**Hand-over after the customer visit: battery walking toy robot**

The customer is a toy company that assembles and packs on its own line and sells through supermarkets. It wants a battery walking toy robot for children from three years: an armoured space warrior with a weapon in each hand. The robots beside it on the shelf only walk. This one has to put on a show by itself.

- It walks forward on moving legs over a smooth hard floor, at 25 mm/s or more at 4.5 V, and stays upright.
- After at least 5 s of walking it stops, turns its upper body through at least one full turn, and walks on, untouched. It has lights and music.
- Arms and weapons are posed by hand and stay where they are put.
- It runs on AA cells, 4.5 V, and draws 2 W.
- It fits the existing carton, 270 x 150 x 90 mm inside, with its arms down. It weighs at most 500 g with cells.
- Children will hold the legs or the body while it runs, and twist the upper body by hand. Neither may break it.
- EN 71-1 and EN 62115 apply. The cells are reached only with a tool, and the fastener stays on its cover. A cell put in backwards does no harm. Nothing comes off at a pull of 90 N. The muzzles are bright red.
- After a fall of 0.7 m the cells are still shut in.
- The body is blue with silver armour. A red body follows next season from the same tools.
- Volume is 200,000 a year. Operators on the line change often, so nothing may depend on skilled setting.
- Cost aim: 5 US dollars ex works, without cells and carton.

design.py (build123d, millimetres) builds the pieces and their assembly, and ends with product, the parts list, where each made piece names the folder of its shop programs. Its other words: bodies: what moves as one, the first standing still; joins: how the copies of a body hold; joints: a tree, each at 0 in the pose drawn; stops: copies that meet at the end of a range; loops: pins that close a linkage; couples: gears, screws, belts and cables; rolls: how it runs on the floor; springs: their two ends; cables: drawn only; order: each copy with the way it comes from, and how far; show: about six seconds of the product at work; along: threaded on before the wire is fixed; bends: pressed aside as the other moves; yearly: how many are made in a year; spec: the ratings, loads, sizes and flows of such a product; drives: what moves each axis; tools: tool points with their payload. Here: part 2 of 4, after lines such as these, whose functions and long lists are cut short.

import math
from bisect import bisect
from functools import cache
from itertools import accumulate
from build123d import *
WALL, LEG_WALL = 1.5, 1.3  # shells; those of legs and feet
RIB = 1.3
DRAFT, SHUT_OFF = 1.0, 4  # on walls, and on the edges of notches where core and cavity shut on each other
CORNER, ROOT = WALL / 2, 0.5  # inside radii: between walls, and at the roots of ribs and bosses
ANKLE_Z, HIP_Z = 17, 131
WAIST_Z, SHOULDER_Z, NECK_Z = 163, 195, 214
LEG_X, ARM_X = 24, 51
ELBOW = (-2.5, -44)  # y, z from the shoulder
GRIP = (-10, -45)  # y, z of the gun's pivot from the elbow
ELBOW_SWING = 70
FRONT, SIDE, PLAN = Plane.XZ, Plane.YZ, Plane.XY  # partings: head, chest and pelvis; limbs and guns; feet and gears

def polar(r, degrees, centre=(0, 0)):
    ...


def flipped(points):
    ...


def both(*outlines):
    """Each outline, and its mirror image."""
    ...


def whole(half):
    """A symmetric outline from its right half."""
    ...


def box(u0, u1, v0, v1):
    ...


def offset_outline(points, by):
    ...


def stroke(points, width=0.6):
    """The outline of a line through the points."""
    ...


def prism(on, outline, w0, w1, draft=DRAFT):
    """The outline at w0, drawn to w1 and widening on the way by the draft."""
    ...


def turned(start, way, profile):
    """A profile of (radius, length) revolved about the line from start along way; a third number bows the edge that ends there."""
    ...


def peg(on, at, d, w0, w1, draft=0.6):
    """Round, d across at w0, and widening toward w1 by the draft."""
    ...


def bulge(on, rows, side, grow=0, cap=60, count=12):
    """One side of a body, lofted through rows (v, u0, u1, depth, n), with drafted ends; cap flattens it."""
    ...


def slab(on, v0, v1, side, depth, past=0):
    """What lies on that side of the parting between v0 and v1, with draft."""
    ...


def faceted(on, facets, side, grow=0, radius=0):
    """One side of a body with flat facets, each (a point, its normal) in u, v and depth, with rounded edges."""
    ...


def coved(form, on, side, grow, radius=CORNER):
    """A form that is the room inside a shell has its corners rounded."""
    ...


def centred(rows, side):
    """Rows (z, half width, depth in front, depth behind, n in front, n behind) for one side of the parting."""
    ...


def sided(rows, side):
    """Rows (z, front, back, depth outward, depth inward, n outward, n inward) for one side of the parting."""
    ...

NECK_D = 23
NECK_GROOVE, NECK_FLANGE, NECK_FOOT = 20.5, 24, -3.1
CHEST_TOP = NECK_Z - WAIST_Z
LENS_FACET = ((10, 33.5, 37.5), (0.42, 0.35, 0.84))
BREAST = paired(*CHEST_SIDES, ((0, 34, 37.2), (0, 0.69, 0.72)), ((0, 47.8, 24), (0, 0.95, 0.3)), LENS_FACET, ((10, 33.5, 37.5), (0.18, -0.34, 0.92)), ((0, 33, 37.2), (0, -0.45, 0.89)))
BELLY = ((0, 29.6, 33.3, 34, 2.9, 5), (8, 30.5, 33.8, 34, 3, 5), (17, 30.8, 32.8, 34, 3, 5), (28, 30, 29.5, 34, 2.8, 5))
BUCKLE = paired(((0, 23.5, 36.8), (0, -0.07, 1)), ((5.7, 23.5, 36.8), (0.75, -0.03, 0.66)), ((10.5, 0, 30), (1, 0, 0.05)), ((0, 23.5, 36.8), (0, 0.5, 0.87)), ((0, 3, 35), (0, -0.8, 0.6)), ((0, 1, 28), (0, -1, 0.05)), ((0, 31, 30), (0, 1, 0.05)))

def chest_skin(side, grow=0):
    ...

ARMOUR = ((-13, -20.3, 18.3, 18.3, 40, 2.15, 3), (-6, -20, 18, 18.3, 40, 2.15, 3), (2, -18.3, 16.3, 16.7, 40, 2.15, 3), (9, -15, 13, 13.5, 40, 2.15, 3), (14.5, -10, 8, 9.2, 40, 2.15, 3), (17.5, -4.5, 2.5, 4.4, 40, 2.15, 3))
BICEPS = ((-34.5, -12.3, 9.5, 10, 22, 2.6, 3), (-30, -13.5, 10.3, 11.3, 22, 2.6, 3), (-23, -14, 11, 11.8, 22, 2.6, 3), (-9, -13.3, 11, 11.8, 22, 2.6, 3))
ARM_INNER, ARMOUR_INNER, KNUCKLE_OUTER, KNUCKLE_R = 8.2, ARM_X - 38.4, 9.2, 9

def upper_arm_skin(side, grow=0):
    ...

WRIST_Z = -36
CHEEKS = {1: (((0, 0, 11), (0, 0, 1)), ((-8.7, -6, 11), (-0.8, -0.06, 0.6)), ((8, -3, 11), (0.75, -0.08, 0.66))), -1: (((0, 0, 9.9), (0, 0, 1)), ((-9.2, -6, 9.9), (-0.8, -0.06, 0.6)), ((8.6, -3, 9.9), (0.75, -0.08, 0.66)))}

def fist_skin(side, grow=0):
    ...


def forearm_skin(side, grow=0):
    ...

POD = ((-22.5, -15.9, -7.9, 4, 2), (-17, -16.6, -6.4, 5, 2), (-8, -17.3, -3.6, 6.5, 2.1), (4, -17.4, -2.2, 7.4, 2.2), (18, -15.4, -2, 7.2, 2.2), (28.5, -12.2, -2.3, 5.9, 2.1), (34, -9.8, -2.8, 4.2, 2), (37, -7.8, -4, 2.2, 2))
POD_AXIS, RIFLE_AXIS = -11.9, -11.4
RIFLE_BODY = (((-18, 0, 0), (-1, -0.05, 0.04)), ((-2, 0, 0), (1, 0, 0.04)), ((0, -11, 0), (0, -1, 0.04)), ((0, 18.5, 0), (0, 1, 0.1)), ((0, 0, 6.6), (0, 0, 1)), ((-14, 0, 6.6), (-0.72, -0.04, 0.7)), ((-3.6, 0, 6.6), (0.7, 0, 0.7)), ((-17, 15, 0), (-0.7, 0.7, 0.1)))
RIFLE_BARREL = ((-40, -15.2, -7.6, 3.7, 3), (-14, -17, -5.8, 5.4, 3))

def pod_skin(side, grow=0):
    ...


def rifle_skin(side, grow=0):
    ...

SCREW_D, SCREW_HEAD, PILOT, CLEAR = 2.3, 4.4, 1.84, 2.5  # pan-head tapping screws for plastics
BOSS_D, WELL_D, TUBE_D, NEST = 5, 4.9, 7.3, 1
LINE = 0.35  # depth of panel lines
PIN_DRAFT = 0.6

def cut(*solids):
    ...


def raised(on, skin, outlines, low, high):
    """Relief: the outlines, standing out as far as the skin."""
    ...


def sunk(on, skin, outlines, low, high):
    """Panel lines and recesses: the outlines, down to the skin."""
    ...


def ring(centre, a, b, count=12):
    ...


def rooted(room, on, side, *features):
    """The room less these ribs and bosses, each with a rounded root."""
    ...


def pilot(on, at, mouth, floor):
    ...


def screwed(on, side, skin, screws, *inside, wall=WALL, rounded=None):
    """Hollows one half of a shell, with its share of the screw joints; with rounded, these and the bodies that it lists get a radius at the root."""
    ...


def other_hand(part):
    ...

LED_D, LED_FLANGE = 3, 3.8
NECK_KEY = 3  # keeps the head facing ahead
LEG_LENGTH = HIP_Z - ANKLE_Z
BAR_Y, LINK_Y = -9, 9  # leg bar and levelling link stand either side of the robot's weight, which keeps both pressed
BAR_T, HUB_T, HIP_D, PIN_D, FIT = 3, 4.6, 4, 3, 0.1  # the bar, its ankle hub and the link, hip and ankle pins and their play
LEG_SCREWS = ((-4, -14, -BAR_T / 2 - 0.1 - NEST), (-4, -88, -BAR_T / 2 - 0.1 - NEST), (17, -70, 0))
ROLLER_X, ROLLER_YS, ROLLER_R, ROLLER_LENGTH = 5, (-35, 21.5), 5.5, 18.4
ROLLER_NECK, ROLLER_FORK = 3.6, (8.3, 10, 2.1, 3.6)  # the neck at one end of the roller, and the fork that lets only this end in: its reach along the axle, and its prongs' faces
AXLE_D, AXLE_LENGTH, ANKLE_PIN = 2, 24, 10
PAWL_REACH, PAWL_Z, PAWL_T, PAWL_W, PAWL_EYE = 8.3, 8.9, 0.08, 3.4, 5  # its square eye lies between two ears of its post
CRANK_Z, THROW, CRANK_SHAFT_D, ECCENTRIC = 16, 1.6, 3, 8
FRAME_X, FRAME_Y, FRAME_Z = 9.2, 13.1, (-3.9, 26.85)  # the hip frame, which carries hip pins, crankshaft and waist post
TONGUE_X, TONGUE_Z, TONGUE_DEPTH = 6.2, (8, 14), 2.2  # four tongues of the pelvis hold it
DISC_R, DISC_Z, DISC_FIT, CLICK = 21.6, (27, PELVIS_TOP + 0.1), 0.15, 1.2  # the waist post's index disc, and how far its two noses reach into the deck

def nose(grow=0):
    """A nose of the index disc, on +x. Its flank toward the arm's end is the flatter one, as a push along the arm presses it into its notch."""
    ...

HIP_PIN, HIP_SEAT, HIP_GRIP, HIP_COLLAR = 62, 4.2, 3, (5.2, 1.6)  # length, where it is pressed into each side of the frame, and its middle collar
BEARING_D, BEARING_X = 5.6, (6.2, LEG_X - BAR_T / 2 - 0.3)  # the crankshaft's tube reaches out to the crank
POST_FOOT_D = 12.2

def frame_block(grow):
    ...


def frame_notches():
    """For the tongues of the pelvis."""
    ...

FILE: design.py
def make_hip_frame():
    inner, outer = BEARING_X
    with BuildPart() as frame:
        add(frame_block(0))
        seats = [peg(SIDE, (y, 0), 7.4, -1, FRAME_X) for y in (BAR_Y, LINK_Y)] + [prism(SIDE, o, -1, FRAME_X, PIN_DRAFT) for o in both(box(LINK_Y, FRAME_Y, FRAME_Z[0], 0))]
        backs = [prism(SIDE, o, TONGUE_X - RIB, FRAME_X) for o in both(box(FRAME_Y - TONGUE_DEPTH - RIB, FRAME_Y, TONGUE_Z[0] - RIB, TONGUE_Z[1] + RIB))]
        room = coved(frame_block(-RIB), SIDE, 1, -RIB, RIB / 2)
        cut(rooted(room, SIDE, 1, peg(SIDE, (0, CRANK_Z), BEARING_D + 0.4, inner, FRAME_X)).solid().cut(*seats, *backs))
        add(peg(SIDE, (0, CRANK_Z), BEARING_D, outer, FRAME_X - 0.5))
        with BuildSketch(SIDE.offset(FRAME_X - 0.2)):  # gussets, the way that the legs push
            with Locations((0, CRANK_Z)):
                Rectangle(2 * FRAME_Y - 1, RIB + 0.2)
        with BuildSketch(SIDE.offset(outer - 1)):
            with Locations((0, CRANK_Z)):
                Rectangle(BEARING_D - 1, RIB - 0.1)
        loft()
        r = (CRANK_SHAFT_D + RUN) / 2
        cut(turned((0, 0, CRANK_Z), (1, 0, 0), [(0, inner - 0.1), (r + 0.6, inner - 0.1), (r + 0.19, inner + 0.3), (r, outer + 0.1), (0, outer + 0.1)]))
        r, (collar, long), grip = (HIP_SEAT - PRESS) / 2, HIP_COLLAR, FRAME_X - HIP_GRIP
        hole = [(0, -1), (collar / 2 + 0.17, -1), (collar / 2 + 0.15, long / 2), (r + 0.22, long / 2), (r + 0.15, grip - LEAD), (r, grip), (r, FRAME_X + 1), (0, FRAME_X + 1)]
        cut(*(turned((0, y, 0), (1, 0, 0), hole) for y in (BAR_Y, LINK_Y)))
        cut(peg(PLAN, (0, 0), POST_FOOT_D + 0.2, FRAME_Z[1] - 2, FRAME_Z[1] + 1, 0), *frame_notches())
    return frame.part


# ---------------------------------------------------------------- arms
# Each pivot turns in a greased O-ring, which its eye squeezes by a fifth: 60 mN m at the shoulder, 30 at the elbow and 7 at the gun.
SHOULDER_RING, ELBOW_RING, GUN_RING, SQUEEZE = (10, 1.5), (7, 1.5), (4.5, 1), 0.2  # bore and cord
SHOULDER_PEG, SHOULDER_FLANGE, FLANGE_T, GROOVE = SHOULDER_RING[0], 16, 2.2, 2.2
ELBOW_HUB, ELBOW_POCKET = (12.2, 4.8), 6.1  # the hub's diameter and inner face, and the floor of the ring's pocket
ARM_SCREWS = ((-13.2, -5.8, 0), (11.2, -5.8, 0))
FOREARM_SCREWS = ((0, 0, -2), (-1.4, -30.5, 0))
WRIST, WRIST_HALF, WRIST_TOP = (-7.35, 4.55), 6.4, -25  # the fist's neck inside the forearm
GUN_PEG, GUN_PEG_HEAD = GUN_RING[0], 7.8
ARMOUR_LINES = ([(7.6, 11.6), (8.3, 6.8), (9.1, -0.5), (14.6, -0.2)], [(4, -3.6), (15, -3.6)])  # on each side plate, from the ridge


def eye_over(peg_d, o_ring):
    return peg_d + 2 * o_ring[1] * (1 - SQUEEZE)


@cache
def upper_arm_half(side):
    armour = lambda grow: bulge(SIDE, sided(ARMOUR, side), side, grow, 60 if side > 0 else ARMOUR_INNER + 1)
    biceps = lambda grow: bulge(SIDE, sided(BICEPS, side), side, grow, 60 if side > 0 else ARM_INNER - grow - 0.6, 5)
    with BuildPart() as arm:
        add(upper_arm_skin(side))
        front = 1.5 if side > 0 else -4
        add(raised(SIDE, biceps(0.8), [box(-17, front, z, z + 3.2) for z in (-33.4, -29.2, -25, -20.8)], 0, 15 * side))
        add(raised(SIDE, biceps(1.2), [box(-17, 15, -16.6, -12), *([box(3.2, 6.8, -26, -17.8), box(3.4, 6.6, -32.5, -26.8), box(8, 15, -31, -17.8)] if side > 0 else [])], 0, 15 * side))
        if side > 0:
            add(raised(SIDE, armour(1), [box(a, b, -12.4, -7) for a, b in ((-24, -13.2), (-12.4, -1.4), (-0.6, 10.4), (11.2, 22))], 0, 23))
            add(raised(SIDE, armour(0.9), [[(-1 + s * y, z) for y, z in ((4.5, -5), (14.5, -5), (13, 3), (9.5, 9.5), (4.5, 12.3))] for s in (1, -1)], 3, 23))
            cut(*sunk(SIDE, armour(0.9 - LINE), [stroke([(-1 + s * y, z) for y, z in line], 0.45) for s in (1, -1) for line in ARMOUR_LINES], 3, 23))
        else:
            add(raised(SIDE, bulge(SIDE, sided(ARMOUR, -1), -1, 1, ARMOUR_INNER - 1.8), [box(-24, -19, -12.4, -7), box(17, 22, -12.4, -7)], 0, -15))
            cut(*sunk(SIDE, bulge(SIDE, sided(ARMOUR, -1), -1, -LINE), [box(-1 + s * 10, -1 + s * 22, z, z + 0.45) for s in (1, -1) for z in (-4.1, 5.3)], 0.5, -1 - ARMOUR_INNER))
            add(turned((-ARMOUR_INNER, 0, 0), (-1, 0, 0), [(0, -1), (r := SHOULDER_PEG / 2, -1), (r, GROOVE), (SHOULDER_FLANGE / 2, GROOVE + 0.1), (SHOULDER_FLANGE / 2 - 0.5, GROOVE + FLANGE_T), (0, GROOVE + FLANGE_T)]))
        screwed(SIDE, side, upper_arm_skin, ARM_SCREWS, rounded=[peg(SIDE, ELBOW, ELBOW_HUB[0], -ELBOW_HUB[1], -10)] if side < 0 else None)
        cut(peg(SIDE, ELBOW, (BOSS_D if side > 0 else TUBE_D) + 0.4, 3 * side, 12 * side, 0))
        if side < 0:
            cut(peg(SIDE, ELBOW, eye_over(TUBE_D + 0.1, ELBOW_RING), -ELBOW_POCKET, -12, 0), peg(SIDE, (0, 0), SHOULDER_PEG - 2 * WALL - 0.2, -19, -8))
    return arm.part


def forearm_notches(side):
    """The mouth for the upper arm's knuckle, whose edges stop the elbow both ways, and the opening for the fist."""
    cos, sin = polar(1, ELBOW_SWING)
    front = [(y, (-y * cos - KNUCKLE_R + 0.13) / sin) for y in (-14, -6)]
    depth = (CHEEKS[side][0][0][2] - WALL) * side
    mouth = prism(SIDE, [*front, (-3.95, front[1][1]), *(polar(3.95, 180 - 22.5 * k) for k in range(9)), (3.95, -4.88), (12, -4.88), (12, 10), (-14, 10)], depth, -side)
    stop = prism(SIDE, [*front, *((y, z + 2) for y, z in reversed(front))], depth, -side, SHUT_OFF)  # the front edge leans, and bears beside the cheeks
    return [mouth, stop, prism(SIDE, box(WRIST[0] - 0.05, WRIST[1] + 0.05, WRIST_Z - 2, WRIST_Z + 2), (WRIST_HALF + 0.15) * side, -side)]


@cache
def forearm_half(side):
    face = CHEEKS[side][0][0][2]
    with BuildPart() as forearm:
        add(forearm_skin(side))
        add(turned((0, -10.1, -7.5), (0, 1.2, -21), [(0, 0), (2.6, 4, 0.55), (0, 21, 0.4)]) & slab(SIDE, -32, 0, side, 5))  # drop on the front
        if side > 0:
            add(prism(SIDE, [(-4.6, -1), (-2.6, 3), (0, 4.4), (3, 2.8), (5.8, -2.5), (2.6, -31), (-3.2, -31)], face + 0.9, face - 0.5, 25))
            add(turned((face, 0.3, -5), (1, 0, 0), [(0, 0), (4.3, 0), (3.9, 1.6), (2.3, 1.6), (0, 3, 0.45)]))
            add(prism(SIDE, stroke([(0.3, -11.5), (-0.1, -22)], 1.6), face + 1.9, face + 0.5, 20))
            add(turned((face, -0.4, -25.5), (1, 0, 0), [(0, 0), (2.3, 0), (2.1, 1.5), (0, 2.5, 0.35)]))  # stud at the wrist
            add(prism(SIDE, stroke([(-8.2, -7), (-6.5, -32)], 0.7), face + 0.4, face - 0.5, 20))  # ridge along the edge
        else:
            cut(prism(SIDE, [(-4, -13), (3.6, -13), (-0.8, -24)], -face + LINE, -face - 1, 20))
        screwed(SIDE, side, forearm_skin, FOREARM_SCREWS)
        cut(*forearm_notches(side))
    return forearm.part


def fist_core(top=WRIST_TOP + 1):
    return prism(PLAN, box(-4, 4.8, -5.7, 2.9), -49.3, top, PIN_DRAFT)


@cache
def fist():
    y, z = GRIP
    with BuildPart() as hand:
        for side in (1, -1):
            add(fist_skin(side))
            add(prism(SIDE, box(WRIST[0] + 0.12, WRIST[1] - 0.12, WRIST_Z - 1, WRIST_TOP), WRIST_HALF * side, 0))
            fingers = [*(box(at - 0.25, at + 0.25, -55, -46.5 if side > 0 else -43.5) for at in (-5.6, -1.6, 2.4)), box(-12, 9, -49.6, -49.1), box(-12, 9, -46.7, -46.2) if side > 0 else box(-5.6, 9, -43.7, -43.2)]
            cut(*sunk(SIDE, fist_skin(side, -0.6), fingers, 0, 11 * side))
        add(prism(SIDE, [(-7, -38.5), (-3.4, -38.5), (-2.4, -45), (-4.4, -48), (-7, -46.5)], -7.2, -5, 15))  # thumb
        add(turned((0, y, z), (0, -1, 0), [(0, -1), (GUN_PEG / 2, -1), (GUN_PEG / 2, 1.85), (GUN_PEG_HEAD / 2, 1.95), (GUN_PEG_HEAD / 2 - 0.6, 4), (0, 4.15)]))
        cut(fist_core())
        cut(peg(SIDE, FOREARM_SCREWS[1][:2], BOSS_D + 0.25, 0, 8, 0), peg(SIDE, FOREARM_SCREWS[1][:2], TUBE_D + 0.28, 0, -8, 0))
    return hand.part


def make_left_upper_arm_outer():
    return upper_arm_half(1)


def make_right_upper_arm_outer():
    return other_hand(upper_arm_half(1))


def make_left_upper_arm_inner():
    return upper_arm_half(-1)


def make_right_upper_arm_inner():
    return other_hand(upper_arm_half(-1))


def make_left_forearm_outer():
    return forearm_half(1)


def make_right_forearm_outer():
    return other_hand(forearm_half(1))


def make_left_forearm_inner():
    return forearm_half(-1)


def make_right_forearm_inner():
    return other_hand(forearm_half(-1))


def make_left_fist():
    return fist()


def make_right_fist():
    return other_hand(fist())


# ---------------------------------------------------------------- guns
# The red tips are unlit.
POD_SCREWS = ((-10.2, -3, -1.5), (-8.6, 18.5, -1.5))
RIFLE_SCREWS = ((-10.6, -4.2, -1.5), (-9.5, 11, -1.5))
TIP_D, TIP_STEM = 6.6, 4.4
TIP_FLANGE, TIP_FLANGE_Z = 5.6, (WALL + 0.1, WALL + 1.2)  # it is shut in behind the muzzle's wall
POD_RIBS = (-11, -16)  # they back the bracket
POD_BARRELS = ((-3.6, 2.2, -18, -30), (1.9, 2.7, -11.5, -31), (7.3, 2.5, -11.5, -30.5))  # y, radius, from, to


def gun_notches(axis, muzzle):
    r, groove, (low, high) = TIP_STEM / 2 + 0.05, TIP_FLANGE / 2 + 0.07, TIP_FLANGE_Z
    seat = [(0, -0.3), (r + 0.35, -0.3), (r + 0.35, 0), (r, 0.35), (r, low - 0.08), (groove, low - 0.05), (groove, high + 0.1), (0, high + 0.2)]
    return [peg(FRONT, (0, 0), eye_over(GUN_PEG, GUN_RING), -0.1, 2.5, 0), turned((0, axis, muzzle), (0, 0, 1), seat)]


def pod_half(side):
    body = lambda grow: bulge(SIDE, POD, side, grow, count=14)
    with BuildPart() as gun:
        add(pod_skin(side))
        cut(*sunk(SIDE, body(-LINE), [stroke(line, 0.45) for line in ([(-15, 30.5), (-1, 30.5)], [(-10.4, 28), (-14, 12), (-15.2, -4), (-14.2, -19)], [(-4.2, 13), (-8, 7), (-5.8, -8), (-10.3, -17)])], -0.5 * side, 9 * side))
        half = slab(SIDE, -40, 0, side, 6)
        for y, r, top, end in POD_BARRELS:
            length = top - end
            steps = [(0, 0), (r - 0.6, 0.1), (r, 1), (r, 0.4 * length), (r - 0.5, 0.4 * length + 0.3), (r - 0.5, 0.5 * length), (r, 0.5 * length + 0.3), (r, length - 3.3), (r - 0.9, length - 3), (r - 1, length - 0.1), (0, length)]
            add(turned((0, y, top), (0, 0, -1), steps) & half)
        add(prism(SIDE, [(-7, -11), (-2, -12.5), (7, -13), (7, -26), (-3, -26), (-4, -21.5), (-8.5, -19)], 1.2 * side, 0))
        add(prism(SIDE, [(-7.5, -5), (-0.7, -5), (-0.7, -12.3), (3.5, -13.3), (3.5, -16.2), (-2, -17.5), (-4.5, -20.5), (-8.3, -19.4)], 3.1 * side, 0, 4))  # their bracket
        add(prism(SIDE, box(3.2, 6.2, -24.5, -20), 3.1 * side, 0, 4))
        screwed(SIDE, side, pod_skin, POD_SCREWS, *(prism(SIDE, box(-20, 0, z - RIB / 2, z + RIB / 2), 0, 8 * side) for z in POD_RIBS))
        cut(*gun_notches(POD_AXIS, POD[0][0]))
    return gun.part


def rifle_half(side):
    with BuildPart() as gun:
        add(rifle_skin(side))
        add([prism(SIDE, [(-16, 2), (-19.6, 4), (-19.8, 9), (-16, 11)], 2.8 * side, 0, 6), prism(SIDE, box(-19.3, -16, 12, 15), 1.2 * side, 0, 6), prism(SIDE, [(-9.8, 24), (-9.3, 28.5), (-7.7, 28.5), (-7.2, 24)], 0.9 * side, 0, 6)])  # sights
        cut(*(prism(SIDE, stroke([(-6.4, z), (-3.8, z - 1)], 0.6), 6.2 * side, 8 * side, 15) for z in (-3.2, -5.2, -7.2)))
        cut(*sunk(SIDE, faceted(SIDE, RIFLE_BODY, side, -LINE, 0.8), [stroke([(-15.8, -8), (-16.1, -2)], 0.9), stroke([(-14.6, 1), (-15, 14)], 0.45)], 2 * side, 8 * side))
        screwed(SIDE, side, rifle_skin, RIFLE_SCREWS)
        cut(*gun_notches(RIFLE_AXIS, RIFLE_BARREL[0][0]))
    return gun.part


def make_pod_gun_outer():
    return other_hand(pod_half(1))


def make_pod_gun_inner():
    return other_hand(pod_half(-1))


def make_rifle_outer():
    return rifle_half(1)


def make_rifle_inner():
    return rifle_half(-1)


def muzzle_tip(nose):
    r, flange, (low, high), end = TIP_STEM / 2, TIP_FLANGE / 2, TIP_FLANGE_Z, nose[-1][1]
    with BuildPart() as tip:
        add(turned((0, 0, 0), (0, 0, 1), [(0, end + 2), (0.85, end + 2.5), (0.98, high), (flange, high), (flange, low), (r, low - 0.02), (r, 0.3), (r + 0.3, 0), (TIP_D / 2, 0), *nose]))
    return tip.part


def make_pod_tip():
    return muzzle_tip([(2, -8.8, -0.45), (0, -10.4, -0.45)])


def make_rifle_tip():
    return muzzle_tip([(3, -5), (2, -6.2, -0.25), (0, -6.3)])


# ---------------------------------------------------------------- gearbox, in the chest's heights
# The motor drives two reductions. The second one's long pinion turns the ramp gear (36) and the shift gear (35), which creep one turn apart in 9 s.
# Down, the shift gear drives the walk gear, and its pin locks the chest in the index disc. As the ramp lifts it, it leaves the walk gear at 1.5,
# the pin's cone reaches the countersink and frees the waist at 1.7, and only at 2 does it enter the turn gear, whose pinion walks round the waist post.
# From 3.3 the pin rides on the disc, and can only drop back when the chest faces ahead. That gives 6 s of walking, then three turns.
# Walk gear and turn gear each drive through a clutch that slips at 21 mN m when a child holds the toy. All is greased.
MODULE, PRESSURE, BACKLASH, POINT = 0.5, 20, 0.07, 0.25  # teeth that slide into mesh have pointed ends
MOTOR_T, FIRST_T, FIRST_PINION_T, SECOND_T, PINION_T, RAMP_T, SHIFT_T, WALK_T, TURN_T, POST_T, CROWN_T = 8, 26, 8, 34, 10, 36, 35, 30, 36, 40, 30
PINION_SHIFT, SHIFT_SHIFT = 0.3, 0.2  # profile shifts; the shift gear's makes it as large as the ramp gear
SHAFT_D, STEP_D, RUN, PRESS, LEAD = 2, 3, 0.12, 0.06, 0.3  # loose gears run on a thicker step, whose shoulders stop the pressed ones
LIFT = 3.5
CASE_Z, LID_Z, CASE_T = 4.3, 18.9, 1.3
POST_GEAR_Z, RAMP_Z, SHIFT_Z, TURN_Z, FIRST_Z, SECOND_Z = (1.8, 4), (5.8, 10.3), (10.6, 12.6), (14.6, 16.4), (14.1, 16.1), (16.5, 18.3)
SPRING_ROOF, SHIFT_PIN, SHIFT_PIN_D, SHIFT_NOSE, COUNTERSINK = 26, (-4.7, 27.5), 3, 0.7, 0.9
SHIFT_HUB, SHIFT_SEAT, SHIFT_COLLAR = 1.4, 3.2, (4.2, 0.6)
WALK_Z, CLUTCH_DISC_D, CLUTCH_DISC_T, CLUTCH_FITTED = (SHIFT_Z[0], 12.1), 8.4, 2.3, 5
CLUTCH_SEAT, TURN_COLLAR, CLUTCH_SHAFT, GEAR_PIN = TURN_Z[0] - CLUTCH_FITTED, 6.7, (POST_GEAR_Z[0], 20), (5.9, 14)
JOURNAL_D, SPIGOT_D, TURN_JOURNAL = 13, 8, 6.4
MOTOR_D, MOTOR_FLAT, MOTOR_LENGTH, MOTOR_BOSS, MOTOR_BACK, MOTOR_SHAFT = 20.1, 15.1, 25, (6.15, 1.7), (10, 2.3), (9.4, 38)  # FA-130; its shaft in front and overall
MOTOR_Z, MOTOR_PINION, MOTOR_EDGE = LID_Z + CASE_T, 4, 0.6  # the last is the radius of its drawn can's edges


def apart(a, b):
    return MODULE * (a + b) / 2


def bearing(a, b):
    return math.degrees(math.atan2(b[1] - a[1], b[0] - a[0]))


WAIST_AT = (0, 0)
SHIFT_AT = polar(apart(SHIFT_T, WALK_T), -90)
TO_TURN, TO_SHIFT, TURN_SHIFT = apart(PINION_T, POST_T), apart(SHIFT_T, WALK_T), apart(SHIFT_T, TURN_T)
TURN_AT = polar(TO_TURN, -90 - math.degrees(math.acos((TO_TURN ** 2 + TO_SHIFT ** 2 - TURN_SHIFT ** 2) / (2 * TO_TURN * TO_SHIFT))))
SECOND_AT = polar(apart(PINION_T, RAMP_T), 24, SHIFT_AT)
FIRST_AT = polar(apart(FIRST_PINION_T, SECOND_T), 51, SECOND_AT)
MOTOR_AT = polar(apart(MOTOR_T, FIRST_T), 150, FIRST_AT)
CASE = [(-23.6, 12.4), (26.2, 12.4), (26.2, -18), (8, -27.7), (-8, -27.7), (-23.6, -15)]
CASE_SCREWS = ((-13, -18.2), (-19.6, 8.5), (22.2, -14.6))


def meshed(at, count, phase, other_at, other_count):
    """The angle of a tooth of the other gear, when this one has a tooth at phase."""
    way = bearing(at, other_at)
    return way + 180 + (way - phase) * count / other_count + 180 / other_count


SHIFT_PHASE = meshed(WAIST_AT, WALK_T, 0, SHIFT_AT, SHIFT_T)

SECOND_PHASE = meshed(SHIFT_AT, SHIFT_T, SHIFT_PHASE, SECOND_AT, PINION_T)
RAMP_PHASE = meshed(SECOND_AT, PINION_T, SECOND_PHASE, SHIFT_AT, RAMP_T)
RAMP_PHASE += round((SHIFT_PHASE + 180 - RAMP_PHASE) * RAMP_T / 360) * 360 / RAMP_T  # midway through the walk
FIRST_PHASE = meshed(SECOND_AT, SECOND_T, SECOND_PHASE, FIRST_AT, FIRST_PINION_T)
MOTOR_PHASE = meshed(FIRST_AT, FIRST_T, FIRST_PHASE, MOTOR_AT, MOTOR_T)
TURN_PHASE = meshed(SHIFT_AT, SHIFT_T, SHIFT_PHASE, TURN_AT, TURN_T)
TURN_PINION_PHASE = meshed(WAIST_AT, POST_T, 0, TURN_AT, PINION_T)


def tooth_ring(count, shift, z, thin=1):
    """The outline of an involute spur gear, with a tooth on +x; thin: what is left of each tooth's thickness."""
    pitch, angle = MODULE * count / 2, math.radians(PRESSURE)
    base, root, tip = pitch * math.cos(angle), pitch - MODULE * (1.25 - shift), pitch + MODULE * (0.9 + shift) - POINT * (1 - thin)
    involute = lambda a: math.tan(a) - a
    half = lambda r: thin * math.degrees((math.pi / 2 + 2 * shift * math.tan(angle) - BACKLASH / MODULE) / count + involute(angle) - involute(math.acos(min(base / r, 1))))
    edges = []
    for at in (360 * k / count for k in range(count)):
        up, down = ([(*polar(r, at + s * half(r)), z) for r in (root, (root + tip) / 2, tip)] for s in (-1, 1))
        edges += [Edge.make_three_point_arc(*up), Edge.make_line(up[2], down[2]), Edge.make_three_point_arc(*down[::-1]), Edge.make_line(down[0], (*polar(root, at + 360 / count - half(root)), z))]
    return Wire(edges)


def teeth(count, shift, z0, z1, pointed=()):
    """A spur gear; pointed: the ends, z0 or z1, at which its teeth run out to a ridge."""
    low, high = z0 + POINT * (z0 in pointed), z1 - POINT * (z1 in pointed)
    ends = [Solid.make_loft([tooth_ring(count, shift, low if z == z0 else high), tooth_ring(count, shift, z, 0.25)], ruled=True) for z in pointed]
    return [Solid.extrude(Face(tooth_ring(count, shift, low)), (0, 0, high - low)), *ends]


def bore(d, mouth=None, lead=LEAD):
    """mouth: the face at which it has a lead-in."""
    cut(peg(PLAN, (0, 0), d, -30, 30, 0))
    if mouth is not None:
        cut(turned((0, 0, mouth), (0, 0, -1 if mouth else 1), [(0, 0), (d / 2 + lead, 0), (d / 2, lead), (0, lead)]))


def make_motor_pinion():
    with BuildPart() as gear:
        add(teeth(MOTOR_T, PINION_SHIFT, 0, MOTOR_PINION))
        bore(SHAFT_D - PRESS, MOTOR_PINION, 0.2)
    return gear.part


def make_first_gear():
    with BuildPart() as gear:
        add(teeth(FIRST_T, -PINION_SHIFT, 0, FIRST_Z[1] - FIRST_Z[0]))
        add(teeth(FIRST_PINION_T, PINION_SHIFT, 1, LID_Z - 0.2 - FIRST_Z[0]))
        bore(SHAFT_D + RUN)
    return gear.part


LONG_PINION = 8


def make_second_gear():
    with BuildPart() as gear:
        add(teeth(SECOND_T, -PINION_SHIFT, 0, SECOND_Z[1] - SECOND_Z[0]))
        add(teeth(PINION_T, PINION_SHIFT, -LONG_PINION + 0.2, 1))
        add(peg(PLAN, (0, 0), 4.4, LID_Z - 0.2 - SECOND_Z[0], 1))  # hub, which keeps the teeth off the lid
        bore(SHAFT_D + RUN)
    return gear.part


RAMP_WEB, RAMP_TRACK = 1, (3.6, 5.6)
RAMP_GATE, GATE_GROOVE = 4.6, (2, 0.4)  # the radius of its gate, under the ramp; width and depth of the groove in the case's floor in which the stub runs


def make_ramp_gear():
    high, (inner, outer) = RAMP_Z[1] - RAMP_Z[0], RAMP_TRACK
    with BuildPart() as gear:
        add(teeth(RAMP_T, -PINION_SHIFT, 0, high))
        cut(turned((0, 0, 0), (0, 0, 1), [(2.7, RAMP_WEB), (6.9, RAMP_WEB), (7, high + 1), (0, high + 1), (0, 3.2), (2.6, 3.2)]))
        station = lambda a, h: Wire.make_polygon([(*polar(r, a), z) for r, z in ((inner - 0.05, 0.5), (outer + 0.05, 0.5), (outer, RAMP_WEB + h), (inner, RAMP_WEB + h))])
        for a0, h0, a1, h1 in ((-80, -0.1, -20, LIFT), (-20, LIFT, 20, LIFT), (20, LIFT, 80, -0.1)):
            add(Solid.make_loft([station(a0 + (a1 - a0) * k / 4, h0 + (h1 - h0) * k / 4) for k in range(5)]))
        bore(SHIFT_PIN_D + RUN)
    return gear.part


def make_shift_gear():
    high, follower = SHIFT_Z[1] - SHIFT_Z[0], RAMP_Z[0] + RAMP_WEB - SHIFT_Z[0]
    with BuildPart() as gear:
        add(teeth(SHIFT_T, SHIFT_SHIFT, 0, high, pointed=(0, high)))
        add(peg(PLAN, (0, 0), 5.6, -SHIFT_HUB, 0.5))
        add(prism(PLAN, box(RAMP_TRACK[0] + 0.2, RAMP_TRACK[1] - 0.2, -0.5, 0.5), follower, 0.5, 6))
        bore(SHIFT_SEAT - PRESS, high)
    return gear.part


def dogs(z, grow):
    """The slip clutch's four ridges."""
    ridge = prism(SIDE, [(-0.9 - grow, z - 0.2), (0.9 + grow, z - 0.2), (0.15 + grow, z + 0.55 + grow), (-0.15 - grow, z + 0.55 + grow)], 1.9 - grow, 4 + 9 * grow, 0)
    return [ridge.rotate(Axis.Z, a) for a in (0, 90, 180, 270)]


def clutch_gear(count, high):
    """It runs loose on its shaft, with the ridges on one face; the spring bears on the other, where the shift gear enters."""
    with BuildPart() as gear:
        add(teeth(count, -SHIFT_SHIFT, 0, high, pointed=(0,)))
        add(dogs(high, 0))
        bore(STEP_D + RUN)
    return gear.part


def make_walk_gear():
    return clutch_gear(WALK_T, WALK_Z[1] - WALK_Z[0])


def make_turn_gear():
    return clutch_gear(TURN_T, TURN_Z[1] - TURN_Z[0])


def make_clutch_disc():
    with BuildPart() as disc:
        add(peg(PLAN, (0, 0), CLUTCH_DISC_D, 0, CLUTCH_DISC_T, 0))
        cut(*dogs(0, 0.04))
        bore(SHAFT_D - PRESS, 0, 0.2)
    return disc.part


def make_turn_pinion():
    low, floor = POST_GEAR_Z[0], CASE_Z + CASE_T + 0.05
    with BuildPart() as gear:
        add(teeth(PINION_T, PINION_SHIFT, 0, CASE_Z - low + 0.5))
        add(turned((0, 0, -low), (0, 0, 1), [(0, CASE_Z), (TURN_JOURNAL / 2, CASE_Z), (TURN_JOURNAL / 2, floor), (3.9, floor), (3.9, TURN_COLLAR), (2.6, TURN_COLLAR), (2.55, CLUTCH_SEAT), (0, CLUTCH_SEAT)]))
        bore(SHAFT_D - PRESS, CLUTCH_SEAT - low, 0.2)
    return gear.part


RISE = WAIST_Z - HIP_Z  # from the pelvis's heights to the chest's
POST_FOOT, POST_CORE, POST_COLLAR = 25 - RISE, 9.2, 10.6
POST_TOP = WALK_Z[0] - CLUTCH_DISC_T - 0.1  # the walk shaft's clutch disc stands on it
# Two sprung arms in the rim of the index disc click into the pelvis. They hold four times what the motor can give; when a child twists the locked chest,
# they let go at about 0.25 N m one way and 0.3 the other, bent to 30 MPa.
DISC_RIM, DISC_FLANGE, CLICK_ARM, CLICK_END, CLICK_GAP = 2.4, 2, 55, 10, 1.7  # the arm's root and end in degrees from its nose


def sector(r0, r1, a0, a1, z0, z1):
    return Solid.revolve(Face(Wire.make_polygon([(r0, 0, z0), (r1, 0, z0), (r1, 0, z1), (r0, 0, z1)])), a1 - a0, Axis.Z).rotate(Axis.Z, a0)


def make_waist_post():
    (low, high), foot, rim = (z - RISE for z in DISC_Z), POST_FOOT_D / 2, DISC_R - DISC_RIM
    with BuildPart() as post:
        add(turned((0, 0, 0), (0, 0, 1), [(0, POST_FOOT), (foot - 0.4, POST_FOOT), (foot, POST_FOOT + 0.4), (foot, -WALL), (POST_COLLAR - WALL - 0.1, -WALL), (POST_COLLAR - WALL, low), (POST_COLLAR, low), (POST_COLLAR + 0.05, high - WALL),
                                          (rim - 0.05, high - WALL), (rim, low), (DISC_R + DISC_FLANGE, low), (DISC_R + DISC_FLANGE, low + RIB), (DISC_R, low + RIB), (DISC_R - 0.04, high), (POST_COLLAR + 0.05, high), (POST_COLLAR, -0.15),
                                          (JOURNAL_D / 2, -0.05), (JOURNAL_D / 2, POST_GEAR_Z[0] + 0.5), (SPIGOT_D / 2, POST_GEAR_Z[0] + 0.5), (SPIGOT_D / 2, CASE_Z + CASE_T), (2.6, CASE_Z + CASE_T), (2.5, POST_TOP), (0, POST_TOP)]))
        add(teeth(POST_T, -PINION_SHIFT, *POST_GEAR_Z))
        add(peg(PLAN, SHIFT_AT, SHIFT_PIN_D + 3.2, low, high - 0.5))
        for a in (0, 180):
            cut(sector(rim - CLICK_GAP, rim + 0.02, a - CLICK_ARM, a + CLICK_END + 4, low - 1, high + 1), sector(rim - 0.5, DISC_R + 3, a + CLICK_END, a + CLICK_END + 4, low - 1, high + 1))
            cut(sector(DISC_R - 0.05, DISC_R + 3, a - CLICK_ARM, a + CLICK_END + 1, low - 1, high + 1))
            add(prism(PLAN, nose(), high, low, 0).rotate(Axis.Z, a))
        cut(turned((0, 0, 0), (0, 0, 1), [(0, POST_FOOT - 1), (POST_CORE / 2, POST_FOOT - 1), (POST_CORE / 2 - 0.15, 2.6), (2.5, 2.6), (2.35, low), (0, low)]))
        cut(turned((0, 0, 0), (0, 0, 1), [(0, low - 1), (r := (SHAFT_D + RUN) / 2, low - 1), (r, low + 2.5), (r + 0.13, POST_TOP + 1), (0, POST_TOP + 1)]))
        r = SHIFT_PIN_D / 2 + 0.25
        cut(turned((*SHIFT_AT, high), (0, 0, -1), [(0, -0.1), (r + COUNTERSINK + 0.1, -0.1), (r, COUNTERSINK), (r, 5), (0, 5)]))  # index hole
    return post.part


@cache
def case_block(grow, z):
    """The gear case's outline, drawn from its rim to that height."""
    with BuildPart() as block:
        with BuildSketch(PLAN.offset(LID_Z)):
            Polygon(*offset_outline(CASE[::-1], grow), align=None)
            fillet(vertices(), 3.5 + grow)
        extrude(amount=z - LID_Z, taper=PIN_DRAFT)
    return block.part


def case_tub(grow):
    """Down to the floor, which meets the wall with a radius of half its thickness inside."""
    block = case_block(grow, CASE_Z - grow).solid()
    return block.fillet(1.5 * CASE_T + grow, block.edges().group_by(Axis.Z)[0])


def make_gear_case():
    floor = CASE_Z + CASE_T
    with BuildPart() as case:
        add(case_tub(0))
        cut(rooted(case_tub(-CASE_T), PLAN, 1, peg(PLAN, FIRST_AT, 4.4, FIRST_Z[0] - 0.1, floor - 0.5), peg(PLAN, SECOND_AT, 3.8, SECOND_Z[0] - LONG_PINION + 0.1, floor - 0.5)).solid())
        add([peg(PLAN, at, BOSS_D + 0.8, LID_Z, floor - 0.5) for at in CASE_SCREWS])
        add(peg(PLAN, SHIFT_AT, 6, RAMP_Z[0] - 0.05, floor - 0.5))
        half, deep = GATE_GROOVE[0] / 2, GATE_GROOVE[1]
        cut(turned((*SHIFT_AT, floor), (0, 0, 1), [(RAMP_GATE - half, -deep), (RAMP_GATE + half, -deep), (RAMP_GATE + half + deep, 0.1), (RAMP_GATE - half - deep, 0.1)]))
        cut(*(pilot(PLAN, at, LID_Z, floor) for at in CASE_SCREWS))
        cut(*(peg(PLAN, at, SHAFT_D - 0.02, GEAR_PIN[0], LID_Z, 0) for at in (FIRST_AT, SECOND_AT)))
        cut(*(peg(PLAN, at, d, 0, 8, 0) for at, d in ((WAIST_AT, SPIGOT_D + 0.2), (TURN_AT, TURN_JOURNAL + 0.15), (SHIFT_AT, SHIFT_PIN_D + RUN))))
    return case.part


CRADLE = 7


def make_gear_case_lid():
    with BuildPart() as lid:
        add(case_block(1, MOTOR_Z))
        for grow, z, taper, mode in ((CASE_T + 0.15, MOTOR_Z, PIN_DRAFT, Mode.ADD), (0.1, MOTOR_Z, -PIN_DRAFT, Mode.SUBTRACT)):  # the motor's cradle
            with BuildSketch(PLAN.offset(z)):
                with Locations(MOTOR_AT):
                    Circle(MOTOR_D / 2 + grow)
                    Rectangle(MOTOR_FLAT + 2 * grow, 2 * MOTOR_D, mode=Mode.INTERSECT)
                fillet(vertices(), MOTOR_EDGE + grow)
            extrude(amount=CRADLE, taper=taper, mode=mode)
        add(peg(PLAN, SHIFT_AT, 7, SPRING_ROOF + CASE_T, MOTOR_Z - 0.5))  # the shift spring's cup
        roots = lid.edges().filter_by_position(Axis.Z, MOTOR_Z - 0.01, MOTOR_Z + 0.01)
        fillet([e for e in roots if min((e @ 0.5 - Vector(*at, MOTOR_Z)).length - r for at, r in ((MOTOR_AT, MOTOR_D / 2 + CASE_T), (SHIFT_AT, 3.5))) < 0.5], ROOT)
        add(case_block(0, SPRING_ROOF + 3), mode=Mode.INTERSECT)
        grip = MOTOR_FLAT / 2 - PRESS / 2
        add([prism(PLAN, box(MOTOR_AT[0] + s * grip, MOTOR_AT[0] + s * (grip + 0.7), MOTOR_AT[1] + y - 0.5, MOTOR_AT[1] + y + 0.5), MOTOR_Z, MOTOR_Z + 3, 0) for s, y in ((-1, -4.5), (-1, 4.5), (1, 0), (1, 4.5))])  # crush ribs
        add([prism(PLAN, o, LID_Z - 1.5, LID_Z + 0.5) for o in (box(-10, 14, CASE[0][1] - CASE_T - 1.3, CASE[0][1] - CASE_T - 0.15), box(CASE[1][0] - CASE_T - 1.3, CASE[1][0] - CASE_T - 0.15, -8, 5), box(-5, 5, CASE[3][1] + CASE_T + 0.15, CASE[3][1] + CASE_T + 1.3), box(CASE[0][0] + CASE_T + 0.15, CASE[0][0] + CASE_T + 1.3, -11, 1))])  # lips
        cut(peg(PLAN, SHIFT_AT, 4.5, SPRING_ROOF, LID_Z - 1))
        cut(*(prism(PLAN, box(x - a, x + a, y - b, y + b), MOTOR_Z, MOTOR_Z + CRADLE + 1) for (x, y), a, b in ((WAIST_AT, 2.8, 1.8), (FIRST_AT, 2.8, 1.8), (SECOND_AT, 1.8, 2.8))))  # gaps in the cradle, over the shafts
        holes = ((MOTOR_AT, MOTOR_BOSS[0] + 0.1), (SHIFT_AT, SHIFT_PIN_D + RUN), (WAIST_AT, SHAFT_D + RUN), (TURN_AT, SHAFT_D + RUN), (FIRST_AT, SHAFT_D + 0.05), (SECOND_AT, SHAFT_D + 0.05), *((at, CLEAR) for at in CASE_SCREWS))
        cut(*(peg(PLAN, at, d, LID_Z - 1, SPRING_ROOF + 3 if at == SHIFT_AT else MOTOR_Z + 0.01, 0) for at, d in holes))
    return lid.part


# ---------------------------------------------------------------- leg drive, in the pelvis's heights
CROWN_R = MODULE * CROWN_T / 2
LEG_PINION_Z = (CRANK_Z + CROWN_R - 1.6, DISC_Z[0] - 0.15)
WALK_SHAFT = (LEG_PINION_Z[0], RISE + MOTOR_Z - 0.2)
CRANK_X, CRANK_FLANGE, CRANK_FLAT, CRANK_SHAFT = LEG_X - BAR_T / 2 - 0.1, (10.5, 1.2), 0.6, 53.2  # a single flat on each end, so far from the axis, sets the cranks half a turn apart
CRANK_LEAN = math.degrees(math.atan2(-BAR_Y, CRANK_Z))  # of the line from hip pin to crankshaft, along which the bar's slot lies
CROWN_BACK, CROWN_HUB, CROWN_SEAT, PINION_SEAT = 4.6, (0.15 - BEARING_X[0], 5.3), 3.2, 1.6


def make_leg_pinion():
    high = LEG_PINION_Z[1] - LEG_PINION_Z[0]
    with BuildPart() as gear:
        add(teeth(PINION_T, 0, 0, high))
        bore(PINION_SEAT - PRESS, high, 0.1)
    return gear.part


def make_crown_gear():
    pitch = MODULE * PINION_T / 2
    tip, root, inner, outer = pitch - 0.75 * MODULE, pitch + 1.25 * MODULE, CROWN_R - 0.4, CROWN_R + 0.9
    with BuildPart() as gear:
        add(turned((0, 0, 0), (0, 0, 1), [(0, CROWN_HUB[0]), (2.9, CROWN_HUB[0]), (3.05, root), (outer, root), (outer, CROWN_BACK), (3.05, CROWN_BACK), (3, CROWN_HUB[1]), (0, CROWN_HUB[1])]))
        flank = math.tan(math.radians(PRESSURE))
        half = lambda z: math.pi * MODULE / 4 - 1.7 * BACKLASH + (z - pitch) * flank
        tooth = prism(SIDE, [(-half(tip), tip), (half(tip), tip), (half(root + 0.1), root + 0.1), (-half(root + 0.1), root + 0.1)], inner, outer - 0.05, 0)
        add([tooth.rotate(Axis.Z, 360 * (k + 0.5) / CROWN_T) for k in range(CROWN_T)])
        bore(CROWN_SEAT - PRESS, CROWN_HUB[1])
    return gear.part


def crank_hole(z0, z1, draft):
    """For the shaft's end: round, with one flat toward the throw, so that a crank goes on one way only."""
    return peg(PLAN, (0, 0), CRANK_SHAFT_D - PRESS, z0, z1, draft) & prism(PLAN, box(-3, CRANK_FLAT - PRESS / 2, -3, 3), z0, z1, draft)


def make_crank():
    """An eccentric; its flange keeps the leg on the hip pins."""
    r, high, (flange, thick) = ECCENTRIC / 2, BAR_T + 0.3, CRANK_FLANGE
    with BuildPart() as crank:
        add(turned((THROW, 0, 0), (0, 0, 1), [(0, 0), (r - LEAD, 0), (r, LEAD), (r, high), (flange / 2, high), (flange / 2, high + thick), (0, high + thick)]))
        cut(crank_hole(-1, 6, 0), crank_hole(LEAD, -0.1, 25))
        cut(peg(PLAN, (THROW + 1.7, 0), 2.2, high, -1))
    return crank.part


BAR_HOLE, BAR_SLOT = BOSS_D + 0.16, 1  # the leg's upper boss places the bar; the lower one lies in a slot, as acetal and ABS shrink differently


def make_leg_bar():
    hip, crank, ankle, (upper, lower) = (BAR_Y, 0), (0, CRANK_Z), (BAR_Y, -LEG_LENGTH), (s[:2] for s in LEG_SCREWS[:2])
    with BuildPart() as bar:
        with BuildSketch(PLAN.offset(-BAR_T / 2)):
            for a, b, width in ((hip, crank, 12), (hip, upper, 11.6), (upper, lower, 8), (lower, ankle, 8.4)):
                SlotCenterPoint((Vector(a) + Vector(b)) / 2, b, width)
            Polygon(hip, (1.6, upper[1]), (1.6, CRANK_Z - 6), align=None)  # web, where it bends most
            with Locations(lower):
                SlotCenterToCenter(BAR_SLOT, 10.8, rotation=90)
            with Locations(crank):
                SlotCenterToCenter(2 * THROW + 0.6, ECCENTRIC + 6, rotation=90 - CRANK_LEAN)
                SlotCenterToCenter(2 * THROW + 0.6, ECCENTRIC + 0.15, rotation=90 - CRANK_LEAN, mode=Mode.SUBTRACT)
            with Locations(upper):
                Circle(BAR_HOLE / 2, mode=Mode.SUBTRACT)
            with Locations(lower):
                SlotCenterToCenter(BAR_SLOT, BAR_HOLE, rotation=90, mode=Mode.SUBTRACT)
        extrude(amount=BAR_T)
        add(peg(PLAN, ankle, 7.4, -HUB_T / 2, HUB_T / 2, 0))
        cut(peg(PLAN, hip, HIP_D + FIT, -3, 3, 0), peg(PLAN, ankle, PIN_D + FIT, -3, 3, 0))
    return bar.part


LINK_W, LINK_FLANGE, LINK_WEB, LINK_EYE = 5.6, 1.5, 1.6, 2.1  # an H section, which buckles at 44 N, and the wall of its eyes


def make_levelling_link():
    with BuildPart() as link:
        with BuildSketch():
            with Locations((0, -LEG_LENGTH / 2)):
                Rectangle(LINK_W, LEG_LENGTH)
            for v, d in ((0, HIP_D), (-LEG_LENGTH, PIN_D)):
                with Locations((0, v)):
                    Circle(d / 2 + LINK_EYE)
                    Circle((d + FIT) / 2, mode=Mode.SUBTRACT)
        extrude(amount=HUB_T / 2, both=True)
        for s in (1, -1):
            with BuildSketch(PLAN.offset(s * LINK_WEB / 2)):
                with Locations((0, -LEG_LENGTH / 2)):
                    SlotOverall(LEG_LENGTH - 8, LINK_W - 2 * LINK_FLANGE, rotation=90)
            extrude(amount=s * HUB_T, mode=Mode.SUBTRACT)
    return link.part


RATCHET, RATCHET_T, RATCHET_WIDTH, TYRE_SEAT, TYRE_WIDTH = (3.4, 4.3), 10, 5, 6.7, 5
TYRE_BORE = 6.3  # stretched onto its seat


def make_roller():
    with BuildPart() as roller:
        with BuildSketch():
            Polygon(*(p for k in range(RATCHET_T) for p in (polar(RATCHET[1], 360 * k / RATCHET_T - 2), polar(RATCHET[0], 360 * k / RATCHET_T - 2))), align=None)
        extrude(amount=RATCHET_WIDTH / 2, both=True)
        end, seat = ROLLER_LENGTH / 2, RATCHET_WIDTH / 2 + TYRE_WIDTH
        add(turned((0, 0, 0), (0, 0, 1), [(0, -end), (2.4, -end), (TYRE_SEAT / 2 - 0.05, -seat), (TYRE_SEAT / 2 + 0.02, -RATCHET_WIDTH / 2), (TYRE_SEAT / 2 + 0.02, RATCHET_WIDTH / 2), (TYRE_SEAT / 2 - 0.05, seat), (TYRE_SEAT / 2 - 0.45, seat + 0.4), (ROLLER_NECK / 2, seat + 0.4), (ROLLER_NECK / 2, end), (0, end)]))
        r = (AXLE_D + RUN) / 2
        cut(turned((0, 0, 0), (0, 0, 1), [(0, -end), (r + 0.12, -end), (r, -RATCHET_WIDTH / 2), (r, RATCHET_WIDTH / 2), (r + 0.12, end), (0, end)]))
    return roller.part


def make_tyre():
    with BuildPart() as tyre:
        with BuildSketch():
            Circle(ROLLER_R)
            Circle(TYRE_BORE / 2, mode=Mode.SUBTRACT)
        extrude(amount=TYRE_WIDTH / 2, both=True)
        fillet(tyre.edges().filter_by(GeomType.CIRCLE).sort_by(SortBy.RADIUS)[-2:], 0.6)
    return tyre.part


PAWL = whole([(PAWL_W / 2, -PAWL_REACH), (PAWL_W / 2, -PAWL_EYE / 2), (PAWL_EYE / 2, 0.8 - PAWL_EYE / 2), (PAWL_EYE / 2, PAWL_EYE / 2 - 0.8), (PAWL_W / 2, PAWL_EYE / 2)])


def make_pawl():
    with BuildPart() as pawl:
        with BuildSketch():
            Polygon(*PAWL, align=None)
            Circle(CLEAR / 2, mode=Mode.SUBTRACT)
        extrude(amount=PAWL_T)
    return pawl.part


def shaft(start, *steps, nose=0.25):
    """A stepped shaft, from its own z = 0; steps are (diameter, where it ends), in heights in which it begins at start."""
    ends = [0, *(end - start for _, end in steps)]
    corners = [(d / 2, z) for (d, _), a, b in zip(steps, ends, ends[1:]) for z in (a, b)]
    (first, _), (last, length) = corners[0], corners[-1]
    with BuildPart() as pin:
        add(turned((0, 0, 0), (0, 0, 1), [(0, 0), (first - nose, 0), (first, nose), *corners[1:-1], (last, length - 0.25), (last - 0.25, length), (0, length)]))
    return pin.part


def crankshaft_blank():
    return shaft(-CRANK_SHAFT / 2, (CRANK_SHAFT_D, CROWN_HUB[0]), (CROWN_SEAT, CROWN_HUB[1]), (4.8, BEARING_X[0] - 0.1), (CRANK_SHAFT_D, CRANK_SHAFT / 2))


CRANK_ENDS = ((0, CRANK_SHAFT / 2 - CRANK_X), (CRANK_SHAFT / 2 + CRANK_X, CRANK_SHAFT))


def make_crankshaft():
    with BuildPart() as pin:
        add(crankshaft_blank())
        cut(*(prism(PLAN, box(way * CRANK_FLAT, way * 2, -2, 2), *end, 0) for way, end in zip((-1, 1), CRANK_ENDS)))
    return pin.part


def make_hip_pin():
    (collar, long), seat = HIP_COLLAR, FRAME_X - 0.1
    return shaft(-HIP_PIN / 2, (HIP_D, -seat), (HIP_SEAT, -long / 2), (collar, long / 2), (HIP_SEAT, seat), (HIP_D, HIP_PIN / 2))


def make_walk_shaft():
    seat = RISE + WALK_Z[1] + CLUTCH_FITTED
    return shaft(WALK_SHAFT[0], (PINION_SEAT, LEG_PINION_Z[1]), (SHAFT_D, RISE + WALK_Z[0]), (STEP_D, seat), (CLUTCH_SPRING[0] + 0.5, seat + 0.7), (SHAFT_D, WALK_SHAFT[1]))


def make_gear_pin():
    return shaft(0, (SHAFT_D, GEAR_PIN[1]))


def make_clutch_shaft():
    return shaft(CLUTCH_SHAFT[0], (SHAFT_D, CLUTCH_SEAT), (STEP_D, TURN_Z[1]), (SHAFT_D, CLUTCH_SHAFT[1]))


SPRING_FLOOR = SHIFT_Z[1] + SHIFT_COLLAR[1]


def make_shift_pin():
    return shaft(SHIFT_PIN[0], (SHIFT_PIN_D, SHIFT_Z[0] - SHIFT_HUB), (SHIFT_SEAT, SHIFT_Z[1]), (SHIFT_COLLAR[0], SPRING_FLOOR), (SHIFT_PIN_D, SHIFT_PIN[1]), nose=SHIFT_NOSE)


# outer, wire, active coils, free length, fitted length
SHIFT_SPRING = (4, 0.3, 10, 18, SPRING_ROOF - SPRING_FLOOR)
CLUTCH_SPRING = (4.2, 0.45, 4, 7.4, CLUTCH_FITTED)
CELL_SPRING = (4.6, 0.45, 3, 6.5, 3.5)


def coil(outer, wire, coils, free, fitted):
    with BuildPart() as spring:
        with BuildSketch():
            Circle(outer / 2)
            Circle(outer / 2 - wire, mode=Mode.SUBTRACT)
        extrude(amount=fitted)
    return spring.part


def make_shift_spring():
    return coil(*SHIFT_SPRING)


def make_clutch_spring():
    return coil(*CLUTCH_SPRING)


def make_cell_spring():
    return coil(*CELL_SPRING)


# ---------------------------------------------------------------- chest
SHOULDER_H = SHOULDER_Z - WAIST_Z
CHEST_SCREWS = tuple((s * x, z, seat) for s in (1, -1) for x, z, seat in ((22, 44, 10), (22.6, 29.8, 15)))
LENS = [(14.8, 34), (28, 45.5), (31.8, 42.5), (31.2, 28.4)]
LENS_PEGS, LENS_PEG_D, LENS_T = ((19.7, 35.2), (29.4, 42), (29.4, 31.5)), 2, 1.3
LENS_HOLE_D = 2.3  # the frame places the lens, which is cemented on its face; the pegs have room
CHEST_LAMP, LAMP_SEAT = (25.8, 36.6), 23.3
BOARD, BOARD_T, BOARD_Z, BOARD_Y, BOARD_HOLES = (37, 18), 1.2, 37, -21, 14
POLE_PITCH, SOCKET_DEPTH, SOCKET_HIGH, MATED, SOCKET_OFFSET = 2, 4.5, 6, 8, 0.55  # JST PH, 2 A; its body lies so far off its pins
SOCKETS = {"supply": (2, -6.5, -5.7), "motor": (2, -6.5, 0), "head": (4, -6.5, 5.7), "lamps": (4, 6.5, 5.7)}  # poles and place on the board's back
SWITCH, SWITCH_BODY, SWITCH_KNOB, SWITCH_TRAVEL, SWITCH_PITCH, SWITCH_PINS = (-32.65, 35), (6.6, 12.7, 6.4), (3.9, 5), 2.2, 4.7, 4  # SS12D10
HOOK_T, HOOK_W, BARB = 1.2, 3, 0.6  # two hooks snap over the switch and take the push on its knob; their width is that at the tip
CELL_D, CELL_LENGTH, CELL_PITCH, CELL_GRAMS = 14.3, 50.3, 14.75, 23  # IEC LR6 (AA), 14.5 x 50.5 at most
CONTACT_T, CONTACT_H, CONTACT_W, TAB_W, TAB_LENGTH = 0.3, 14.7, 10.2, 3.4, 5
# Each contact lies back between two spacers: the plus pip of an LR6, 1 high at least, reaches it, and the flat end of a reversed cell stays off.
CONTACT_GAP, SPACER_T, SPACER_H, RECESS = CELL_PITCH - CONTACT_W, 1, 6, 0.7
BAY_HALF = (CELL_LENGTH + CELL_SPRING[4]) / 2 + CONTACT_T  # to the pads behind the contacts
BAY_END, TAB_X = BAY_HALF + 0.6, 2.2  # to the end walls; solder tab and lug of an end contact lie so far off its middle
BAY_Z, BAY_FLOOR, DOOR_Y = 24.3, 16, 30.9  # the bay
BAY = box(-BAY_END, BAY_END, BAY_Z - 1.5 * CELL_PITCH, BAY_Z + 1.5 * CELL_PITCH)
CELL_Y, CELL_ZS = BAY_FLOOR + 7.25, [BAY_Z + k * CELL_PITCH for k in (-1, 0, 1)]
DOOR_SCREW, DOOR_TABS, DOOR_TAB_W = (-32.6, BAY_Z), (BAY_Z - CELL_PITCH / 2, BAY_Z + CELL_PITCH / 2), 5
# The door's screw is captive: it has a waist, on which a clip rides between the door and its boss, and it runs in a steel nut.
DOOR_THREAD, DOOR_SCREW_LENGTH, DOOR_WAIST, DOOR_BOSS_D, DOOR_BOSS_Y = 2, 8, (1.5, 5.4), 7.2, 27.5
NUT, NUT_Y, CLIP = (4, 1.6), 26.2, (4, 0.4)  # ISO 4032 M2, and DIN 6799 1.5
STAKE_D, STAKE_LIP, STAKE_STOCK = 5, (2.8, 0.6), 1.6  # a hot punch turns the pocket's rim into a lip behind the nut: its way, the lip's hole and thickness, and the rim's height
VENT = [(10.8, 16.6), (21.2, 9.8), (21.2, 6), (11.8, 6)]


def lens_plane(hand, lift):
    (x, z, w), (dx, dz, dw) = LENS_FACET
    normal = Vector(hand * dx, -dw, dz).normalized()
    return Plane(Vector(hand * x, -w, z) + normal * lift, z_dir=normal)


def on_lens_facet(hand, outline, low, high):
    """The outline as a layer on the slanted facet."""
    return prism(FRONT, outline if hand > 0 else flipped(outline), 42, 15, 0).split(lens_plane(hand, high), Keep.BOTTOM).split(lens_plane(hand, low))


def chest_notches(side, past=1):
    """Half eyes for the neck, the shoulders and the waist post, with the way for the index pin in front and the neck's key behind; past: how far they reach beyond the wall."""
    eyes = [peg(PLAN, (0, 0), NECK_GROOVE + 0.2, CHEST_TOP - 2.5, CHEST_TOP + past, 0), peg(PLAN, (0, 0), JOURNAL_D + 0.25, -past, 2.5, 0), *(peg(SIDE, (0, SHOULDER_H), eye_over(SHOULDER_PEG, SHOULDER_RING), 35 * s, (38 + past) * s, 0) for s in (1, -1))]
    if side > 0:
        return [*eyes, prism(FRONT, box(-(slot := SHIFT_PIN_D / 2 + 0.4), slot, -past, 2.5), slot - SHIFT_AT[1], 3, SHUT_OFF)]
    return [*eyes, prism(FRONT, box(-NECK_KEY / 2 - 0.1, NECK_KEY / 2 + 0.1, CHEST_TOP - 2.5, CHEST_TOP + past), -NECK_D / 2, -6, SHUT_OFF)]


def case_ribs(side, xs, edge, over):
    """Ribs that locate the gear case: under it, against its wall, and over its lid."""
    steps = [(0.5, CASE_Z - 0.15, edge - 5), (0.7, MOTOR_Z, edge + 0.1), *([(MOTOR_Z + 0.15, MOTOR_Z + 1.8, edge - 2.5)] * over)]
    return [prism(FRONT, box(x - RIB / 2 - 0.05 * k, x + RIB / 2 + 0.05 * k, z0, z1 + 1.2 * (k == 1) * over), w * side, 40 * side, PIN_DRAFT) for x in xs for k, (z0, z1, w) in enumerate(steps)]

def make_chest_front():
    breast = lambda grow: faceted(FRONT, BREAST, 1, grow, 1.2)
    belly = lambda grow: bulge(FRONT, centred(BELLY, 1), 1, grow, 60, 7)
    with BuildPart() as chest:
        add(chest_skin(1))
        panel = [stroke([(-8, 36.6), (-17.3, 47), (17.3, 47), (8, 36.6), (6, 36.6), (5, 38.2), (-5, 38.2), (-6, 36.6), (-7.2, 36.6)], 0.45), *both(box(17.15, 17.6, 47.5, 50)), *(box(-8, 8, z, z + 0.4) for z in (32.1, 33.3))]
        plates = [stroke(line, 0.5) for line in ([(11, 30.6), (15.3, 25.6)], [(19.5, 27.6), (17.5, 23.3), (22, 18.9)], [(27.3, 24.7), (23.5, 18), (26.7, 14.9)], [(11.5, 26.2), (28, 12.2)])]
        cut(*sunk(FRONT, breast(-LINE), [*panel, *both(*plates)], 14, 39))
        add([on_lens_facet(s, offset_outline(LENS, 1.3), -0.5, 0.9).cut(on_lens_facet(s, offset_outline(LENS, 0.12), 0, 2)) for s in (1, -1)])  # lens frames
        slats = [stroke([(10.4, 25.2 - 1.75 * k), (22.2, 15.2 - 1.35 * k)], 0.5) for k in range(4)]
        add(raised(FRONT, belly(0.9), both(VENT, *slats), 24, 36))
        louvres = [box(12.9, min(20.2, 12.9 + (15 - z) * 1.5), z - 0.4, z + 0.4) for z in (7.4, 9, 10.6, 12.2, 13.8)]
        cut(*sunk(FRONT, belly(0.15), both(*louvres), 26, 36))
        cut(*sunk(FRONT, belly(-LINE), [*both(*(box(23.3, 33, z, z + 0.4) for z in (1.4, 3.3, 5.2, 7.1, 9))), *(box(-20.5, -13.5, z, z + 0.4) for z in (1.2, 3, 4.8))], 2, 35))
        add(raised(FRONT, belly(0.35), [box(x, x + 0.6, z, z + 1) for x in (-20.3 + 1.2 * k for k in range(6)) for z in (1.8, 3.6)], 26, 35))  # ribbed strips on the right of the belt
        for x, y in ((16, -30.2), (19.8, -28.6)):  # two nozzles on the left of the belt
            add(turned((x, y, 3.1), (0, -1, 0), [(0, 0), (1.75, 0), (1.6, 3.2), (0.9, 3.2), (0.8, 2), (0, 2)]))
        cut(*sunk(FRONT, faceted(FRONT, BUCKLE, 1, -0.45), [whole([(0, 5), (4, 5), (3.6, 12), (4.4, 22), (0, 22)])], 30, 39))
        add(raised(FRONT, faceted(FRONT, BUCKLE, 1, -0.15), [ring((0, 14), 2.7, 4.4, 14)], 33, 39))
        lamps, posts = [(s * CHEST_LAMP[0], CHEST_LAMP[1]) for s in (1, -1)], [(s * BOARD_HOLES, BOARD_Z, BOARD_T - BOARD_Y) for s in (1, -1)]
        screwed(FRONT, 1, chest_skin, (*CHEST_SCREWS, *posts), *(peg(FRONT, at, LED_D + 2.6, LAMP_SEAT, 40) for at in lamps), *case_ribs(1, (-6, 6), -CASE[3][1], True))
        cut(*(peg(FRONT, at, LED_D + 0.05, 34, LAMP_SEAT - 1) for at in lamps), *(peg(FRONT, (s * x, z), LENS_HOLE_D, lens_depth(x, z) - 3, lens_depth(x, z) + 1, 0) for x, z in LENS_PEGS for s in (1, -1)))
        cut(*chest_notches(1))
    return chest.part


def bay_block(grow):
    """The cell bay as the inside of the chest sees it."""
    return prism(FRONT, offset_outline(BAY, grow), grow - BAY_FLOOR, -40, PIN_DRAFT)
